**Product**
An interchangeable fixed-angle rotor with a lid, for our bench centrifuge. It holds 18 conical 5 mL tubes.

**Who needs it and why**
Laboratories that have moved from 15 mL to 5 mL tubes spin them in adapters, few at a time. They want a full batch in one run.

**Must fit**
- Spindle: cone 22 mm across at the base, 30° included, 12.6 mm tall, its top edge chamfered 0.5 mm; M10 x 1.5 thread in its end; turns anticlockwise from above.
- Key supplied with the centrifuge: 6 mm hex.
- Chamber: 240 mm across, 80 mm high with the lid on.
- Tubes: 16.8 mm across, 57 to 60 mm long, the last 22 mm a cone with a 3 mm tip radius; hinged cap 18.6 mm across; 9 g full. The standard rotor hole is 17.2 to 17.5 mm.

**Targets**
- At least 22,000 x g at the tube tips, at the drive's 15,000 rpm.
- Run-up and braking in 30 s.
- Body and lid stressed to 40 % of yield at most, at full speed with full tubes.
- No more than 3 kg with full tubes.
- At least 10 mm of each tube stands proud for the fingers.
- Lid shut by gloved hand within 15 s, with at most 2 N m if it has to be twisted.
- A leaking tube stays contained: bioseal test of IEC 61010-2-020.
- The rotor can be taken off the drive and carried away shut.
- Any lid fits any rotor, at any angle, without rebalancing.
- Washed in neutral detergent, wiped with 70 % ethanol, steamed at 121 °C for 20 minutes.

**Business**
- 1,000 a year.
- Works cost €350, for a selling price near €1,000.

**Maker**
A mid-sized laboratory equipment firm with machining, sheet metal, moulding and assembly. Regular suppliers cover castings, forgings, pressings, springs, seals, plating, anodising and heat treatment.

**Design reasoning**

**Where the tubes lie**

At 15,000 rpm the rotor turns at 1,571 rad/s, so 22,000 x g needs the tube tips at a radius of at least 22,000 x 9.81 / 1,571² = 0.087 m. The caps set the other end. Eighteen round caps of 18.6 mm need a circle of about 60 mm radius to leave 2 mm between neighbours.

From that circle I try three angles. At 30° from the axis the tips reach 60 + 57 x sin 30° = 89 mm, which barely makes the target, and the rotor grows 9 mm taller. At 60° they reach 109 mm, and stress, which goes with radius squared, rises by about a fifth over 45°. I take 45°: the mouths lie at 70 mm and the tips at 100 mm.

A full tube, with its centre of mass near 81 mm, pulls 0.009 x 1,571² x 0.081 = 1.8 kN. Half the question is what carries it. Hanging the tube by its cap lip is simple, but the lip overlaps a 17.3 mm hole by only 37 mm². The 1.27 kN that acts along the bore would press it with 34 MPa, more than polypropylene's yield of about 30, and only the cap, 3 mm, would stand proud. So the tube lies on its cone. The bore is 17.3 mm for 23 mm, which clears the tube's shoulder at 21 mm, and then follows the tube's own cone from 15.5 mm down to 8 mm across. That gives 138 mm² and 9.2 MPa. The bore is 43 mm deep and leaves 14 mm of a 57 mm tube proud.

**Holding the burst load**

A free aluminium ring at the 109 mm outer radius carries 2,810 x 1,571² x 0.109² = 82 MPa from its own weight, before 18 tubes pull on it and bores interrupt it. I estimate a peak of about 138 MPa, at the edge of the fixing screw's hole. Forged 7075-T6 yields at about 430 MPa, so 40 % is 172. 6061-T6 would allow only about 96. The body weighs about 2 kg in aluminium; titanium would make it 3.1 kg and steel 5.6 kg, both over the limit for the whole rotor.

The body is one piece from drive seat to skirt. The skirt runs parallel to the tubes, with 2.8 mm of metal outside each bore, and a web 12 to 13.5 mm thick ties it to the centre. The underside is hollow, which saves mass.

Cost decides how it starts. Cut from solid, the blank is 218 mm across and 50 mm high, 5.2 kg of 7075 for a 2 kg part. At 1,000 a year I prefer to pay for dies and forge it near to shape, then heat treat it before any cut. The drive cone is bored first and the top finished from it. The bores are cut on a tilted indexer, and their mouths open in a 45° face square to each bore. Hard anodising covers the whole body.

**One screw, reached through the lid**

The seat is cut in the body to match the spindle's cone. Its half angle has a tangent of 0.27, above the likely friction, so the rotor lets go by itself. An M10 screw pulls it down through a disc spring, which is flat at about 1,950 N; 1,950 x 0.2 x 10 mm makes 3.9 N m at the key. With friction of 0.1 on a mean radius of 9.3 mm, the cone carries 1,950 x 0.1 x 9.3 / (sin 15° + 0.1 x cos 15°) = 5.1 N m. Even if all 2.5 kg lay at 109 mm, a 30 s run-up would take only 1.6 N m, so I need no drive pins.

The spring matters. The load stretches the 5 mm of free screw by only 0.001 mm, so a rigid clamp would go slack as soon as the cone settled or grew. The spring has 0.45 mm of travel to follow it. The screw engages the spindle by 9 mm, six turns, but can lift 9.75 mm under a circlip. The rotor therefore sits on its cone before the thread starts, and the screw can't be lost.

Since the rotor must come off shut, the key has to pass through the lid's closure. That makes the central post hollow, with a 22 mm bore, and puts a 19 mm hole in the knob. A post in one piece with the body would need no joint, but our lathes can't thread it down inside the bowl. I turn a separate hub from 7075 bar and screw it into a mound on the bowl's floor with an M27 x 1 thread. A coarse 3 mm pitch would leave 0.7 mm of wall round the bore; the fine one leaves 1.7 mm at its relief. At 30 N m the hub is held by about 30,000 / (0.17 x 27) = 6.5 kN. I estimate that the mound's growth at speed takes 2.9 kN of that, and it would crack a rigid sealant, so the thread gets a flexible one rated for 150 °C.

**A lid that doesn't drag its seal**

The simplest lid turns as one piece with its knob. With 240 N of clamp on a 45° seat at 83 mm radius, friction alone, even greased, would take 240 x 0.15 x 83 / sin 45° = 4.2 N m, twice the limit, and the rim seal would be dragged round. So the knob turns in the lid and presses it down through a PTFE washer. The torque is then about 0.6 N m for the greased seals, 0.7 for the M30 x 2 thread and 0.3 for the washer: 1.5 to 1.6 N m, over four turns.

The bowl has three ways out past the lid, and each gets an EPDM O-ring: at the rim, squeezed by 15 %; in the lid's bore, by 12 %; and on a chamfer at the hub's top, by 16 %. The last closes only in the final quarter turn, so air can escape until then. A groove under the rim holds about 1 mL of spilt liquid at speed; most of a leak stays in its blind bore.

The lid centres on the rim's 45° seat without play. It is turned all over from 6061-T6 bar, which wastes metal but needs no dies and gives the dish an even wall and the rim a true seat. Its free ring stress is 2,700 x 1,571² x 0.087² = 50 MPa, so it doesn't need 7075. The floor is 2 mm thick and acts as a spring that keeps the knob tight. Its dish sinks the knob 4 mm below the lid's top. Knob and lid stay together by a self-locking spiral ring, which also lifts the lid off its seat.

**Putting it together**

Body and lid are each balanced on their own cone, to G2.5, before anodising; the body has a 1.5 mm land under the web for the cuts. The hub is screwed home on sealant, then the disc spring, screw and circlip go in from above. For the lid, the hub O-ring goes into the knob's pocket, and the washer and neck O-ring onto its neck. The neck passes through the lid, the retainer is wound in below, and the rim O-ring goes in last. O-rings, spring, circlip and retainer are bought standard sizes.

**Against the brief**

- Tube tips: met, about 25,150 x g at 100 mm.
- Spindle and key: met, a 22 mm, 30° seat 13 mm deep over the 12.6 mm cone, and an M10 screw with a 6 mm socket, which an anticlockwise run-up tends to tighten.
- Chamber: met, 218 mm across (limit 240) and 67.5 mm high (limit 80).
- Run-up and braking: the seat carries it, 5.1 N m against 1.6; by estimate its growth at speed takes under 0.1 mm of the spring's 0.45. Whether the drive manages 30 s isn't shown: the rotor's inertia and air drag must be set against its torque curve.
- Stress: estimated at 138 MPa in the body (limit 172) and 64 MPa in the lid (limit about 96); to be tested.
- Mass: estimated at 2.5 kg with full tubes; to be weighed.
- Tubes proud: met, 14 mm with the shortest tubes; the longest leave only 1.4 mm between round caps, and about 0.1 mm between a thumb tab and the next cap at the slant drawn. The hinges must therefore point more nearly outwards than drawn, to be tried with 60 mm tubes. Hinges must all be turned the same way, slanting up and outwards, since a strap pointing at its neighbour would foul it.
- Lid: four turns; time and torque to be tested.
- Bioseal: to be tested.
- Carried away shut: met if the supplied key reaches 44 mm below the lid's top, to be checked; the lid's 240 N clamp far exceeds the rotor's 25 N weight.
- Interchangeable lids: to be tested. We have no balancing machine, so this step must be bought in before any rotor is released.
- Washing and steam: materials chosen for it, to be tested. The shut rotor has no pressure relief, so it must be steamed open. Steamed shut by mistake over a wet spill, it could come out with about 2.4 bar under the lid, or 5 kN, which could bend the lid's 2 mm floor. So the knob, which stays on the lid, reads AUTOCLAVE WITH LID OFF in its cup. The words are engraved 0.2 mm deep before anodising, in two lines on opposite sides of the keyhole, so that they balance each other. Before release the instructions must say that a lid steamed shut is left to cool before the knob is turned, and then scrapped.
- Works cost: not costed; dies, machining and bought parts must be priced at 1,000 a year against the €350. The forged body and the 6061 lid serve it.

Three compromises remain. The lid's clamp falls from 240 N to an estimated 95 N at full speed, and no detent backs up the thread. Over the lid's 83 mm radius, 95 N is only 4.4 kPa, which trapped air gains by warming 13 °C, and the lid could then lift off its seat at speed. The knob's last 15°, or 0.08 mm of thread, bend the floor to 240 N, so even 30 °C, or 225 N, would lift it by under 0.05 mm, and the rim O-ring has 0.6 mm of straight spigot left. But the seat would no longer centre the lid, so a warm run braked from full speed must show before release that it runs smoothly and stays sealed, and that the knob needs no detent. A ring of tube wall about 2.4 mm wide has no support between bore and cone; full tubes must survive top speed, within their maker's rating, or the cone must be bored wider at its top. And the hub's joint depends on its sealant as a fourth barrier to leaks, so the bioseal test must include steamed rotors; if the joint leaks, it needs an O-ring.

design.py (build123d, millimetres) builds the pieces and their assembly, and ends with product, the parts list, where each made piece names the folder of its shop programs. Its other words: bodies: what moves as one, the first standing still; joins: how the copies of a body hold; joints: a tree, each at 0 in the pose drawn; after: joints that move first; loose: taken away before the rest moves; flexible: thin and springy; stops: copies that meet at the end of a range; order: each copy with the way it comes from, and how far; show: about six seconds of the product at work; prop: only held or worked on; hosted: borne by the machine named in part_of; part_of: the larger machine; yearly: how many are made in a year; spec: the ratings, loads, sizes and flows of such a product; turn: leaves its place by turning.

FILE: design.py
from math import atan2, cos, degrees, radians, sin, sqrt, tan

from build123d import *


# Heights are from the rotor's foot, with the lid shut.
BREAK, FIT_PLAY, FREE_PLAY = 0.5, 0.2, 0.5

# Tube: standard 5 mL conical snap-cap tube, 16.8 x 57
TUBE_D, TUBE_L, TUBE_WALL = 16.8, 57, 1
TIP_R, CONE_ANGLE = 3, 15.5
CAP_D, CAP_T, LIP_T, PLUG_L, DIMPLE_D, DIMPLE_DEPTH = 18.6, 1.2, 1.8, 5, 7, 0.3
STRAP_W, STRAP_T, STRAP_REACH, TAB_D, TAB_REACH, CAP_TWIST = 5, 0.6, 14, 13, 11.5, 52

# Body
PLACES, TILT, MOUTH_R, MOUTH_Z = 18, 45, 70, 37
BORE_D, LEAD_IN = 17.3, 0.6  # standard rotor hole for 5 mL tubes
BORE_DEPTH = 43
CRADLE_D, BORE_POINT = 15.5, 140  # the bore keeps its size past the tube's shoulder; the drill's point leads into the cone that carries the tube
BOTTOM_R = 4  # the bore has the tube's cone, and ends round its tip in the smallest ball that reaches so deep
BODY_R, EDGE_ROUND, WAIST_R, WAIST_ROUND = 109, 10, 86, 12
STEP_Z, RIM_Z, RIM_R, RIM_IN_R, LEDGE_Z = 45, 50, 84, 81.5, 46.5
BOWL_R, FLOOR_Z, BOWL_ROUND = 62, 24.5, 4
RAMP_H, RAMP_W, SEAT_W = 1.2, 0.3, 0.6  # on the spigot: a 14 degree ramp for the O-ring, and the 45 degree seat that centres the lid
CATCH_DEPTH, CATCH_H = 1, 2  # groove under the rim that holds a leak at speed
FOOT_R, FOOT_ROUND, WEB_Z, WEB_ROUND = 89, 4, 12.5, 10  # hollow underside
BALANCE_R, BALANCE_STOCK = 58, 1.5  # land for balancing cuts, under the web from this radius out
RPM, BALANCE_GRADE = 15000, "G2.5"  # body and lid are each balanced on their own cone, so any lid goes with any body

# The drive seat is cut in the body itself
NOSE_D, NOSE_Z, NOSE_BLEND = 40, 1, 8
DRIVE_D, DRIVE_ANGLE, DRIVE_TOP = 22, 15, 14  # seat for the centrifuge's 30 degree drive cone, which lets go by itself
SHOULDER_Z, SHANK_HOLE = 17.5, 11
MOUND_D, MOUND_Z, ROOT_ROUND = 31, 29, 4

# Hub: a hollow post with an M30 x 2 thread for the knob; it carries only the lid
HUB_TOP, HUB_CHAMFER, LAND_D, HUB_BORE, BORE_LEAD = 47.5, 1.2, 27.5, 22, 2
THREAD_D, THREAD_PITCH, THREAD_TOP, THREAD_END, THREAD_LEAD = 30, 2, 40, 30, 1
STUD_D, STUD_PITCH, STUD_END = 27, 1, 23  # the lathe can't thread a post inside the bowl, so it is screwed into the mound at 30 N m, which keeps it seated as the mound grows at speed

# Fixing screw: M10, six turns into the spindle, for a 6 mm hex key; right-handed, so an anticlockwise drive tightens it
SCREW_D, SCREW_PITCH, SCREW_L, SCREW_LEAD, PLAIN_L = 10, 1.5, 14, 1, 3
COLLAR_D, COLLAR_T, HEAD_D, HEAD_TOP = 21, 3, 12, 10
KEY, SOCKET_DEPTH, PILOT_DEPTH, POINT_ANGLE, SCREW_TURNS, SPARE_TURNS = 6, 5, 6, 140, 6, 0.5
DISC_D, DISC_BORE, DISC_T, DISC_RISE = 20, 10.2, 1.1, 0.45  # disc spring DIN 2093 A 20, drawn flat as it is at 4 N m; it follows the rotor as the cone grows

# Lid, turned all over
LID_R, LID_TOP, LID_ROUND = 87, 67.5, 15
DISH_TOP_R, DISH_R, DISH_Z, DISH_ROUND = 62, 45, 48, 8
LID_WALL, BOSS_R, BOSS_T, LID_LEAD = 2, 22, 4, 1.5  # the thin floor springs, and keeps the knob tight at speed

# Knob
KNOB_D, KNOB_H, CUP_D, CUP_DEPTH, KEYHOLE_D = 65, 14, 60, 8.5, 19
KNURLS, KNURL_DEPTH = 160, 0.4
MARK, MARK_SIZE, MARK_R, MARK_DEPTH = ("AUTOCLAVE", "WITH LID OFF"), 5, 18, 0.2  # engraved in the cup, a line on each side of the keyhole for balance
NECK_D, NECK_END, NUT_TOP = 38, 31, 39.5
WASHER_D, WASHER_BORE, WASHER_T = 52, 38.5, 1.5  # takes the knob's thrust

# Greased O-rings on the three ways out. Two are radial (bore, cord, groove width, height, squeeze): on the spigot, and in the lid's bore
RIM_RING, NECK_RING = (168, 1.5, 2, 47.6, 0.15), (35, 1.5, 2, 45.4, 0.12)
# The third (bore, cord) is squeezed by 16 % on the hub's chamfer in the last quarter turn, so the air gets out until then
HUB_RING = (25, 2)
# Retainers (groove diameter, groove width, thickness, band)
HUB_CLIP, CLIP_LUG, CLIP_EYE, CLIP_GAP = (23, 1.1, 1, 2.5), 4.2, 2, 5  # DIN 472 22 x 1
KNOB_RING, STRIP_T, CROSSOVER = (36, 1.85, 1.7, 3.3), 0.8, 8  # self-locking spiral ring in a DIN 471 38 groove, which stays seated at top speed

LEAN, BEARING, LEAN_REACH = 19.2, -13, 212

SPIGOT_R = RIM_R - FIT_PLAY / 2
RAMP_TOP = (SPIGOT_R - RAMP_W, RIM_Z - SEAT_W)
SEAT = SPIGOT_R - RAMP_W - SEAT_W + RIM_Z  # r + z on the lid's seat
LID_EDGE, BOSS_Z = STEP_Z + FIT_PLAY, DISH_Z - BOSS_T
LID_IN_R = SEAT - RIM_Z
KNOB_Z = DISH_Z + WASHER_T
KNOB_TOP = KNOB_Z + KNOB_H
CUP_Z = KNOB_TOP - CUP_DEPTH
NUT_BORE, POCKET_D = THREAD_D - THREAD_PITCH, STUD_D - STUD_PITCH
STUD_LEAD, TAPPED_TO, RUN_OUT = 0.7 * STUD_PITCH, STUD_END - STUD_PITCH / 2, STUD_END - 2 * STUD_PITCH
ENGAGED = THREAD_TOP - THREAD_LEAD - NECK_END
SCREW_Z = SHOULDER_Z + DISC_T
HUB_CLIP_Z = SCREW_Z + COLLAR_T + (SCREW_TURNS + SPARE_TURNS) * SCREW_PITCH
KNOB_RING_TOP = BOSS_Z - FREE_PLAY
POCKET_TOP = HUB_TOP + HUB_RING[1] / 2
SKIRT = BODY_R + EDGE_ROUND * sqrt(2)  # r + z on the skirt, which runs parallel to the tubes
FACE = MOUTH_R - MOUTH_Z  # r - z on the face that the bores open in
LID_BORE = NECK_D + FIT_PLAY
FLANK = LID_WALL * tan(atan2(LID_TOP - DISH_Z, DISH_TOP_R - DISH_R) / 2)  # shifts the dish's corners for an even wall


def gland(ring, face_r, way):
    """The groove of an O-ring that seals on face_r; way is 1 if it lies outside that face."""
    _, cord, width, z, squeeze = ring
    return face_r + way * cord * (1 - squeeze), z - width / 2, z + width / 2


# Grooves: (radius of the floor, from, to)
RIM_GLAND, NECK_GLAND = gland(RIM_RING, SPIGOT_R, 1), gland(NECK_RING, LID_BORE / 2, -1)
HUB_GLAND = (HUB_RING[0] / 2 + HUB_RING[1], POCKET_TOP - HUB_RING[1] - FIT_PLAY, POCKET_TOP)
CATCH_GROOVE = (RIM_IN_R + CATCH_DEPTH, LEDGE_Z, LEDGE_Z + CATCH_H)
NUT_RELIEF = ((THREAD_D + FREE_PLAY) / 2, NUT_TOP, NUT_TOP + 1.5 * THREAD_PITCH)
STUD_RELIEF = (STUD_D / 2 - 0.8 * STUD_PITCH, MOUND_Z - 2 * STUD_PITCH, MOUND_Z)
HUB_CLIP_GROOVE = (HUB_CLIP[0] / 2, HUB_CLIP_Z + HUB_CLIP[2] - HUB_CLIP[1], HUB_CLIP_Z + HUB_CLIP[2])
KNOB_RING_GROOVE = (KNOB_RING[0] / 2, KNOB_RING_TOP - KNOB_RING[1], KNOB_RING_TOP)

# Half sections of the round pieces: corners (r, z), or (r, z, fillet radius)
BALANCE_Z = WEB_Z - BALANCE_STOCK
BODY = [
    (DRIVE_D / 2, NOSE_Z, BREAK), (NOSE_D / 2, NOSE_Z, 2 * BREAK), (NOSE_D / 2, WEB_Z, NOSE_BLEND),  # nose
    (BALANCE_R - 2 * BALANCE_STOCK, WEB_Z, FOOT_ROUND), (BALANCE_R, BALANCE_Z, FOOT_ROUND), (FOOT_R - BALANCE_Z, BALANCE_Z, WEB_ROUND), (FOOT_R, 0, FOOT_ROUND),  # underside
    (SKIRT, 0, EDGE_ROUND), (WAIST_R, SKIRT - WAIST_R, WAIST_ROUND), (WAIST_R, STEP_Z, BREAK),  # skirt
    (SPIGOT_R, STEP_Z), (SPIGOT_R, RAMP_TOP[1] - RAMP_H), RAMP_TOP, (SEAT - RIM_Z, RIM_Z), (RIM_IN_R, RIM_Z, BREAK), (RIM_IN_R, LEDGE_Z),  # rim
    (FACE + LEDGE_Z, LEDGE_Z), (BOWL_R, BOWL_R - FACE), (BOWL_R, FLOOR_Z, BOWL_ROUND),  # bowl
    (MOUND_D / 2, FLOOR_Z, ROOT_ROUND), (MOUND_D / 2, MOUND_Z, BREAK / 2), (POCKET_D / 2 + STUD_LEAD, MOUND_Z), (POCKET_D / 2, MOUND_Z - STUD_LEAD),  # mound
    (POCKET_D / 2, RUN_OUT, 2 * BREAK), (HUB_BORE / 2, RUN_OUT - 2 * BREAK), (HUB_BORE / 2, SHOULDER_Z, 1.6 * BREAK), (SHANK_HOLE / 2, SHOULDER_Z), (SHANK_HOLE / 2, DRIVE_TOP),  # screw's pocket
    (DRIVE_D / 2 - (DRIVE_TOP - NOSE_Z) * tan(radians(DRIVE_ANGLE)), DRIVE_TOP, 1.6 * BREAK),  # drive cone
]
HUB = [
    (HUB_BORE / 2, STUD_END + BREAK), (HUB_BORE / 2 + BREAK, STUD_END), (STUD_D / 2 - STUD_LEAD, STUD_END), (STUD_D / 2, STUD_END + STUD_LEAD), (STUD_D / 2, MOUND_Z),  # stud
    (THREAD_D / 2, MOUND_Z), (THREAD_D / 2, THREAD_TOP - THREAD_LEAD), (LAND_D / 2, THREAD_TOP),  # thread
    (LAND_D / 2, HUB_TOP - HUB_CHAMFER), (LAND_D / 2 - HUB_CHAMFER, HUB_TOP), (HUB_BORE / 2 + BREAK, HUB_TOP), (HUB_BORE / 2, HUB_TOP - BORE_LEAD),  # land
]
LID = [
    (LID_BORE / 2, DISH_Z - LID_LEAD), (LID_BORE / 2 + LID_LEAD / 3, DISH_Z),  # lead-in for the neck's O-ring
    (DISH_R, DISH_Z, DISH_ROUND), (DISH_TOP_R, LID_TOP, DISH_ROUND), (LID_R, LID_TOP, LID_ROUND), (LID_R, LID_EDGE, BREAK),  # dish, ring and edge
    (RIM_R, LID_EDGE, BREAK), (RIM_R, SEAT - RIM_R), (LID_IN_R, RIM_Z),  # skirt and seat
    (LID_IN_R, LID_TOP - LID_WALL, LID_ROUND - (LID_R - LID_IN_R)), (DISH_TOP_R + FLANK, LID_TOP - LID_WALL, DISH_ROUND - LID_WALL),  # under the ring
    (DISH_R + FLANK, DISH_Z - LID_WALL, DISH_ROUND + LID_WALL), (BOSS_R + BOSS_T - LID_WALL, DISH_Z - LID_WALL, LID_WALL), (BOSS_R, BOSS_Z), (LID_BORE / 2, BOSS_Z),  # floor
]
KNOB = [
    (NUT_BORE / 2, NECK_END + 1.5 * THREAD_LEAD), (NUT_BORE / 2 + 1.5 * THREAD_LEAD, NECK_END), (NECK_D / 2, NECK_END, 2 * BREAK), (NECK_D / 2, KNOB_Z),  # neck
    (KNOB_D / 2 - BREAK, KNOB_Z), (KNOB_D / 2, KNOB_Z + BREAK), (KNOB_D / 2, KNOB_TOP - BREAK), (KNOB_D / 2 - BREAK, KNOB_TOP),  # grip
    (CUP_D / 2, KNOB_TOP, BREAK), (CUP_D / 2, CUP_Z, 2 * BREAK), (KEYHOLE_D / 2 + BREAK, CUP_Z), (KEYHOLE_D / 2, CUP_Z - BREAK),  # cup
    (KEYHOLE_D / 2, POCKET_TOP), (NUT_BORE / 2, POCKET_TOP),
]
SCREW = [
    (0, -SCREW_L), (SCREW_D / 2 - SCREW_LEAD, -SCREW_L), (SCREW_D / 2, SCREW_LEAD - SCREW_L), (SCREW_D / 2, 0),  # shank
    (COLLAR_D / 2, 0, BREAK), (COLLAR_D / 2, COLLAR_T), (HEAD_D / 2, COLLAR_T), (HEAD_D / 2, HEAD_TOP, BREAK), (0, HEAD_TOP),  # collar and head
]

MOUTH = Pos(MOUTH_R, 0, MOUTH_Z) * Rot(0, -TILT, 0)  # the first bore's mouth, z out along its axis
MOUTHS = [Rot(0, 0, k * 360 / PLACES) * MOUTH for k in range(PLACES)]


def half_section(corners):
    with BuildSketch(Plane.XZ) as sketch:
        Polygon(*[corner[:2] for corner in corners], align=None)
        for r, z, radius in (corner for corner in corners if len(corner) == 3):
            fillet(sketch.vertices().sort_by_distance((r, z))[0], radius)
    return sketch.sketch


def groove(open_r, floor_r, z0, z1):
    return half_section([(open_r, z0), (floor_r, z0), (floor_r, z1), (open_r, z1)])


def conical(r, tip_r, z, top):
    """Half section of a tube's cone, with its round tip at z, and the corners above it."""
    a = radians(CONE_ANGLE)
    blend = (tip_r * cos(a), z + tip_r * (1 - sin(a)))
    with BuildSketch(Plane.XZ) as sketch:
        with BuildLine():
            TangentArc((0, z), blend, tangent=(1, 0))
            Polyline(blend, (r, z + cone_height(r, tip_r)), *top, (0, top[-1][1]), (0, z))
        make_face()
    return sketch.sketch


def cone_height(r, tip_r=TIP_R):
    """How far above its round tip a tube's cone has the radius r."""
    a = radians(CONE_ANGLE)
    return tip_r + (r * cos(a) - tip_r) / sin(a)


# Along a bore from its mouth: where the cone begins, and where the full diameter ends
CRADLE_Z = cone_height(CRADLE_D / 2) - BORE_DEPTH
BORED_TO = CRADLE_Z + (BORE_D - CRADLE_D) / 2 / tan(radians(BORE_POINT / 2))


def make_rotor_body():
    r, tip = BORE_D / 2, -BORE_DEPTH
    with BuildSketch(Plane.XZ) as section:  # of a tube's bore
        with BuildLine():
            TangentArc((0, tip), (BOTTOM_R, tip + BOTTOM_R), tangent=(1, 0))
            Polyline((BOTTOM_R, tip + BOTTOM_R), (BOTTOM_R, tip + cone_height(BOTTOM_R)), (CRADLE_D / 2, CRADLE_Z), (r, BORED_TO),
                     (r, -LEAD_IN), (r + 2 * LEAD_IN, LEAD_IN), (0, LEAD_IN), (0, tip))
        make_face()
    with BuildPart() as body:
        revolve(half_section(BODY), Axis.Z)
        revolve(groove(0, STUD_D / 2, TAPPED_TO, MOUND_Z), Axis.Z, mode=Mode.SUBTRACT)  # M27 x 1
        revolve(groove(BOWL_R, *CATCH_GROOVE), Axis.Z, mode=Mode.SUBTRACT)
        bore = revolve(section.sketch, Axis.Z, mode=Mode.PRIVATE)
        with Locations(*MOUTHS):
            add(bore, mode=Mode.SUBTRACT)
    return body.part


def make_hub():
    with BuildPart() as hub:
        revolve(half_section(HUB), Axis.Z)
        revolve(groove(STUD_D, *STUD_RELIEF), Axis.Z, mode=Mode.SUBTRACT)
        revolve(groove(0, *HUB_CLIP_GROOVE), Axis.Z, mode=Mode.SUBTRACT)
    return hub.part


def make_lid():
    with BuildPart() as lid:
        revolve(half_section(LID), Axis.Z)
        revolve(groove(RIM_IN_R, *RIM_GLAND), Axis.Z, mode=Mode.SUBTRACT)
    return lid.part


def make_knob():
    with BuildPart() as knob:
        revolve(half_section(KNOB), Axis.Z)
        revolve(groove(0, THREAD_D / 2, NECK_END, NUT_TOP), Axis.Z, mode=Mode.SUBTRACT)  # M30 x 2
        revolve(groove(0, *NUT_RELIEF), Axis.Z, mode=Mode.SUBTRACT)
        revolve(groove(0, *HUB_GLAND), Axis.Z, mode=Mode.SUBTRACT)
        revolve(groove(NECK_D, *NECK_GLAND), Axis.Z, mode=Mode.SUBTRACT)
        revolve(groove(NECK_D, *KNOB_RING_GROOVE), Axis.Z, mode=Mode.SUBTRACT)
        with BuildSketch(Plane.XY.offset(KNOB_Z)):  # straight knurl
            with PolarLocations(KNOB_D / 2, KNURLS):
                RegularPolygon(KNURL_DEPTH, 4)
        extrude(amount=KNOB_H, mode=Mode.SUBTRACT)
        with BuildSketch(Plane.XY.offset(CUP_Z)):  # warning
            for y, line in zip((MARK_R, -MARK_R), MARK):
                with Locations((0, y)):
                    Text(line, MARK_SIZE)
        extrude(amount=-MARK_DEPTH, mode=Mode.SUBTRACT)
    return knob.part


def make_washer(d, bore, thickness):
    with BuildPart() as washer:
        with BuildSketch():
            Circle(d / 2)
            Circle(bore / 2, mode=Mode.SUBTRACT)
        extrude(amount=thickness)
    return washer.part


def make_thrust_washer():
    return make_washer(WASHER_D, WASHER_BORE, WASHER_T)


def make_fixing_screw():
    pilot_z = HEAD_TOP - PILOT_DEPTH
    point_z = pilot_z - KEY / 2 / tan(radians(POINT_ANGLE / 2))
    with BuildPart() as screw:
        revolve(half_section(SCREW), Axis.Z)
        revolve(half_section([(0, point_z), (KEY / 2, pilot_z), (KEY / 2, HEAD_TOP), (0, HEAD_TOP)]), Axis.Z, mode=Mode.SUBTRACT)
        with BuildSketch(Plane.XY.offset(HEAD_TOP)):
            RegularPolygon((KEY + FIT_PLAY / 2) / 2, 6, major_radius=False)
        extrude(amount=-SOCKET_DEPTH, mode=Mode.SUBTRACT)
    return screw.part


def make_hub_circlip():
    groove_d, _, thickness, band = HUB_CLIP
    eye_r = (groove_d - CLIP_LUG) / 2 - FIT_PLAY
    eye_angle = degrees((CLIP_GAP + CLIP_LUG) / 2 / eye_r)
    with BuildPart() as clip:
        with BuildSketch():
            Circle(groove_d / 2)
            Circle(groove_d / 2 - band, mode=Mode.SUBTRACT)
            with PolarLocations(eye_r, 2, -eye_angle, 2 * eye_angle, endpoint=True):
                Circle(CLIP_LUG / 2)
                Circle(CLIP_EYE / 2, mode=Mode.SUBTRACT)
            Rectangle(groove_d, CLIP_GAP, align=(Align.MIN, Align.CENTER), mode=Mode.SUBTRACT)
        extrude(amount=thickness)
    return clip.part


def make_knob_retainer():
    groove_d, _, thickness, band = KNOB_RING
    h, between = CROSSOVER / 2, thickness - STRIP_T
    with BuildPart() as ring:  # two flat turns and the step between them, without the locking tab
        with BuildSketch(Plane.XY, Plane.XY.offset(between)):
            Circle(groove_d / 2 + band)
            Rectangle(groove_d, CROSSOVER, align=(Align.MIN, Align.CENTER), mode=Mode.SUBTRACT)
        extrude(amount=STRIP_T)
        with BuildSketch(Plane.YZ):
            Polygon((-h, 0), (h, between), (h, thickness), (-h, STRIP_T), align=None)
        extrude(amount=groove_d)
        revolve(groove(groove_d / 2 + band, groove_d / 2, 0, thickness), Axis.Z, mode=Mode.INTERSECT)
    return ring.part


def make_o_ring(bore, cord):
    with BuildPart() as ring:
        Torus((bore + cord) / 2, cord / 2)
    return ring.part


def make_tube():
    r, inner, top = TUBE_D / 2, TUBE_D / 2 - TUBE_WALL, TUBE_L + CAP_T
    with BuildPart() as tube:
        with BuildSketch(Plane.XZ):  # hinge strap
            with Locations((STRAP_REACH / 2, top - (CAP_T + LIP_T) / 2)):
                SlotOverall(STRAP_REACH, CAP_T + LIP_T)
                SlotOverall(STRAP_REACH - 2 * STRAP_T, CAP_T + LIP_T - 2 * STRAP_T, mode=Mode.SUBTRACT)
        extrude(amount=STRAP_W / 2, both=True)
        revolve(conical(r, TIP_R, 0, [(r, TUBE_L - LIP_T), (CAP_D / 2, TUBE_L - LIP_T), (CAP_D / 2, TUBE_L)]), Axis.Z)
        with BuildSketch(Plane.XY.offset(TUBE_L)):  # cap and thumb tab
            Circle(CAP_D / 2)
            with Locations((TAB_D / 2 - TAB_REACH, 0)):
                Circle(TAB_D / 2)
        extrude(amount=CAP_T)
        plug = [(inner, TUBE_L - PLUG_L), (inner - TUBE_WALL, TUBE_L - PLUG_L), (inner - TUBE_WALL, TUBE_L)]
        revolve(conical(inner, TIP_R - TUBE_WALL, TUBE_WALL, plug), Axis.Z, mode=Mode.SUBTRACT)
        with Locations((0, 0, top)):
            Hole(DIMPLE_D / 2, DIMPLE_DEPTH)
    return tube.part


SEATS = [mouth * Pos(0, 0, -BORE_DEPTH) * Rot(0, 0, -CAP_TWIST) for mouth in MOUTHS]
ASIDE = Rot(0, 0, BEARING) * Pos(LEAN_REACH, 0, BREAK) * Rot(0, LEAN, 0) * Pos(BREAK - LID_R, 0, -LID_EDGE - BREAK) * Rot(0, 0, -BEARING)

if __name__ == "__main__":
    tube = make_tube()
    assembly = Compound(children=[
        Location() * make_rotor_body(),  # Rotor body-1
        Location() * make_hub(),  # Hub-1
        Location((0, 0, SHOULDER_Z)) * make_washer(DISC_D, DISC_BORE, DISC_T),  # Disc spring-1
        Location((0, 0, SCREW_Z)) * make_fixing_screw(),  # Fixing screw-1
        Location((0, 0, HUB_CLIP_Z)) * make_hub_circlip(),  # Hub circlip-1
        ASIDE * make_lid(),  # Lid-1
        ASIDE * Pos(0, 0, RIM_RING[3]) * make_o_ring(*RIM_RING[:2]),  # Rim O-ring-1
        ASIDE * Pos(0, 0, DISH_Z) * make_thrust_washer(),  # Thrust washer-1
        ASIDE * make_knob(),  # Knob-1
        ASIDE * Pos(0, 0, HUB_TOP) * make_o_ring(*HUB_RING),  # Hub O-ring-1
        ASIDE * Pos(0, 0, NECK_RING[3]) * make_o_ring(*NECK_RING[:2]),  # Neck O-ring-1
        ASIDE * Pos(0, 0, KNOB_RING_TOP - KNOB_RING[2]) * make_knob_retainer(),  # Knob retainer-1
        *[seat * tube for seat in SEATS],  # Tube
    ])

UP, LID_UP = Vector(0, 0, 1), ASIDE.z_axis.direction
CARRY_LIFT, CARRY_AXIS = 50, Rot(0, 0, BEARING).y_axis.direction
PIVOT = ASIDE.position / 2 + CARRY_AXIS.cross(ASIDE.position) / (2 * tan(radians(LEAN / 2)))
KNOB_GRIP = (ASIDE * Rot(0, 0, BEARING) * Pos(0, -KNOB_D / 2, KNOB_TOP - 4)).position
TIGHTEN, UNFIXED, DRAWN = -360 * ENGAGED / THREAD_PITCH, 360 * (SCREW_TURNS + SPARE_TURNS), BORE_DEPTH + 2
SPRUNG = 360 * DISC_RISE / SCREW_PITCH  # the screw's last degrees, which flatten the disc spring
PAIR = (5, 14)  # two opposite tubes, which go in and out together
BY_KEY = {"joint": "fix", "grip": "Fixing screw-1", "at": [0, 0, SCREW_Z + HEAD_TOP], "hold": "Rotor body-1", "source": "worked",
          "by": [["Fixing screw-1", "Disc spring-1"], "the disc spring, 1950 N when flat, and the spindle's thread"]}
BY_CAP = {"joint": f"tube {PAIR[0]}", "grip": f"Tube-{PAIR[0]}", "at": (SEATS[PAIR[0] - 1] * Pos(0, 0, TUBE_L)).position, "hold": "Rotor body-1", "by": [], "source": "worked"}
BY_KNOB = {"grip": "Knob-1", "at": KNOB_GRIP, "hold": "Rotor body-1", "source": "worked"}
LID_DRAG = [["Neck O-ring-1", "Lid-1"], ["Knob-1", "Thrust washer-1"], ["Hub O-ring-1", "Hub-1"],
            "the M30 x 2 thread drawing the lid and its rim O-ring over the spigot"]
# N mm, greased: the neck's ring alone, then the rim's ring on its ramp, then the hub's ring
LID_RUN = [[0, 160], [TIGHTEN + 270, 160], [TIGHTEN + 110, 450], [TIGHTEN + 15, 600]]
product = {
    "name": "18-place fixed-angle rotor for 5 mL tubes",
    "yearly": 1000,
    "part_of": "bench centrifuge",
    "pieces": {
        # The body is solution treated, quenched and aged to T6 after forging, before any cut
        "Rotor body": {"folder": "rotor_body", "material": "aluminium 7075-T6", "finish": "#1b1b1d anodised aluminium",
                       "threads": [{"male": False, "d": STUD_D, "pitch": STUD_PITCH, "from": [0, 0, TAPPED_TO], "to": [0, 0, MOUND_Z]}]},
        "Hub": {"folder": "hub", "material": "aluminium 7075-T6", "finish": "#1b1b1d anodised aluminium",
                "threads": [{"male": True, "d": THREAD_D, "pitch": THREAD_PITCH, "from": [0, 0, THREAD_END], "to": [0, 0, THREAD_TOP]},
                            {"male": True, "d": STUD_D, "pitch": STUD_PITCH, "from": [0, 0, STUD_END], "to": [0, 0, STUD_RELIEF[1]]}]},
        "Lid": {"folder": "lid", "material": "aluminium 6061-T6", "finish": "#1b1b1d anodised aluminium"},
        "Knob": {"folder": "knob", "material": "aluminium 6061-T6", "finish": "#1565c0 anodised aluminium",
                 "threads": [{"male": False, "d": THREAD_D, "pitch": THREAD_PITCH, "from": [0, 0, NECK_END], "to": [0, 0, NUT_TOP]}]},
        "Thrust washer": {"folder": "thrust_washer", "material": "PTFE", "finish": "white plastic"},
        "Fixing screw": {"folder": "fixing_screw", "material": "stainless steel 304", "finish": "stainless steel",
                         "threads": [{"male": True, "d": SCREW_D, "pitch": SCREW_PITCH, "from": [0, 0, -SCREW_L], "to": [0, 0, -PLAIN_L]}]},
        "Disc spring": {"bought": "disc spring washer DIN 2093 A 20x10.2x1.1", "material": "stainless spring steel 301", "finish": "stainless steel"},
        "Hub circlip": {"bought": "circlip DIN 472 22x1", "material": "stainless spring steel 301", "finish": "stainless steel", "flexible": True},
        "Knob retainer": {"bought": "self-locking spiral retaining ring, shaft 38", "material": "stainless spring steel 301", "finish": "stainless steel", "flexible": True},
        **{f"{name} O-ring": {"bought": f"ORING {ring[0]}x{ring[1]}", "material": "rubber EPDM", "finish": "black rubber"}
           for name, ring in (("Rim", RIM_RING), ("Hub", HUB_RING), ("Neck", NECK_RING))},
        "Tube": {"bought": "conical snap-cap tube 5 mL", "material": "PP medical", "finish": "translucent white plastic", "grams": 3, "prop": True},
    },
    "bodies": {
        "rotor": ["Rotor body-1", "Hub-1", "Disc spring-1", "Hub circlip-1"],
        "screw": ["Fixing screw-1"],
        "lid": ["Lid-1", "Rim O-ring-1", "Thrust washer-1"],
        "knob": ["Knob-1", "Hub O-ring-1", "Neck O-ring-1", "Knob retainer-1"],
        **{f"tube {k}": [f"Tube-{k}"] for k in PAIR},
    },
    "joins": [
        ["Hub-1", "Rotor body-1", "glue"],  # flexible anaerobic sealant for 150 C fills the stud's thread and stretches with the mound; the hub's preload locks it
        ["Hub circlip-1", "Hub-1", "snap"],
        ["Knob retainer-1", "Knob-1", "snap"],  # wound into its groove turn by turn
        *[[f"Tube-{k}", "Rotor body-1", "rests"] for k in range(1, PLACES + 1) if k not in PAIR],
    ],
    "joints": [
        {"name": "fix", "type": "screw", "on": "rotor", "moves": "screw", "at": [0, 0, SCREW_Z], "axis": UP, "pitch": SCREW_PITCH, "range": [0, UNFIXED], "hosted": True},
        {"name": "lid", "type": "turn-slide", "on": "rotor", "moves": "lid", "at": PIVOT, "axis": UP, "about": CARRY_AXIS,
         "range": {"slide": [0, CARRY_LIFT], "turn": [-LEAN, 0]}, "loose": True, "after": {"lid.slide": CARRY_LIFT}},
        {"name": "knob", "type": "hinge", "on": "lid", "moves": "knob", "at": (ASIDE * Pos(0, 0, DISH_Z)).position, "axis": LID_UP, "after": {"lid.turn": -LEAN}},
        *[{"name": f"tube {k}", "type": "slide", "on": "rotor", "moves": f"tube {k}", "at": SEATS[k - 1].position,
           "axis": SEATS[k - 1].z_axis.direction, "range": [0, DRAWN], "loose": True} for k in PAIR],
    ],
    "stops": [{"joint": "fix", "at": 0, "between": ["Fixing screw-1", "Disc spring-1"]},
              {"joint": "fix", "at": UNFIXED, "between": ["Fixing screw-1", "Hub circlip-1"]},
              {"joint": "lid.slide", "at": 0, "between": ["Lid-1", "Rotor body-1"]}],
    "order": [
        {"put": ["Rotor body-1"]},
        {"put": ["Hub-1"], "from": UP, "travel": 30},
        {"put": ["Disc spring-1"], "from": UP, "travel": 35},
        {"put": ["Fixing screw-1"], "from": UP, "travel": 45},
        {"put": ["Hub circlip-1"], "from": UP, "travel": 20},
        *[{"put": [f"Tube-{k}"], "from": seat.z_axis.direction, "travel": 60} for k, seat in enumerate(SEATS, 1)],
        {"group": "lid", "steps": [
            {"put": ["Knob-1"]},
            {"put": ["Hub O-ring-1"], "from": -LID_UP, "travel": 20},
            {"put": ["Thrust washer-1"], "from": -LID_UP, "travel": 20},
            {"put": ["Neck O-ring-1"], "from": -LID_UP, "travel": 20},
            {"put": ["Lid-1"], "from": -LID_UP, "travel": 40},
            {"put": ["Knob retainer-1"], "from": -LID_UP, "travel": 20},
            {"put": ["Rim O-ring-1"], "from": -LID_UP, "travel": 20}]},
        {"put": ["@lid"], "from": UP, "travel": 60},
    ],
    "show": [
        {"move": {f"tube {k}": DRAWN for k in PAIR}, "seconds": 0.8},
        {"move": {f"tube {k}": 0 for k in PAIR}, "seconds": 0.8},
        {"move": {"lid.slide": CARRY_LIFT}, "seconds": 0.8},
        {"move": {"lid.turn": -LEAN}, "seconds": 1},
        {"move": {"lid.slide": ENGAGED}, "seconds": 1},
        {"move": {"knob": TIGHTEN, "lid.slide": 0}, "seconds": 2, "steady": True},
    ],
    "spec": {
        "mates": [["Rotor body-1", "tube 5 hole"]],
        "loads": [{"joint": "knob", "newton_metres": 3}, {"joint": "fix", "newton_metres": 10}],
        # Only the tube touches the sample; the rest is wetted by spills and washing, and is autoclaved open
        "wetted": ["Tube-1", "Rotor body-1", "Hub-1", "Lid-1", "Knob-1", "Rim O-ring-1", "Hub O-ring-1", "Neck O-ring-1"],
        "meets": ["water", "ethanol", "autoclave"], "range_c": [-20, 121], "rpm": RPM, "rcf": 25150, "grams": 2400,
        "acts": [
            {"act": "lift", "mate": "drive cone", "from": 0, "to": DRIVE_TOP, "grip": "Rotor body-1", "at": [-BODY_R, 0, EDGE_ROUND], "by": [],
             "curve": [[0, 21], [DRIVE_TOP, 21]], "source": "worked"},
            {"act": "rotor fix", **BY_KEY, "from": UNFIXED, "to": 0, "curve": [[UNFIXED, 20], [SPRUNG, 30], [0, 4000]]},
            {"act": "tube into hole", **BY_CAP, "from": DRAWN, "to": 0, "curve": [[DRAWN, -0.02], [0, -0.02]]},
            {"act": "lift", **BY_KNOB, "joint": "lid.slide", "from": 0, "to": CARRY_LIFT, "by": [], "curve": [[0, 3], [CARRY_LIFT, 3]]},
            {"act": "rotor lid", **BY_KNOB, "joint": "knob", "from": 0, "to": TIGHTEN, "by": LID_DRAG, "curve": [*LID_RUN, [TIGHTEN, 1500]]},
            {"act": "rotor lid open", **BY_KNOB, "joint": "knob", "from": TIGHTEN, "to": 0, "by": LID_DRAG,
             "curve": [[TIGHTEN, 1250], [TIGHTEN + 15, 500], [TIGHTEN + 110, 300], *LID_RUN[1::-1]]},
            {"act": "tube from hole", **BY_CAP, "from": 0, "to": DRAWN, "curve": [[0, 0.03], [DRAWN, 0.03]]},
            {"act": "rotor fix release", **BY_KEY, "from": 0, "to": UNFIXED, "curve": [[0, 3200], [SPRUNG, 30], [UNFIXED, 20]]},
        ],
    },
}
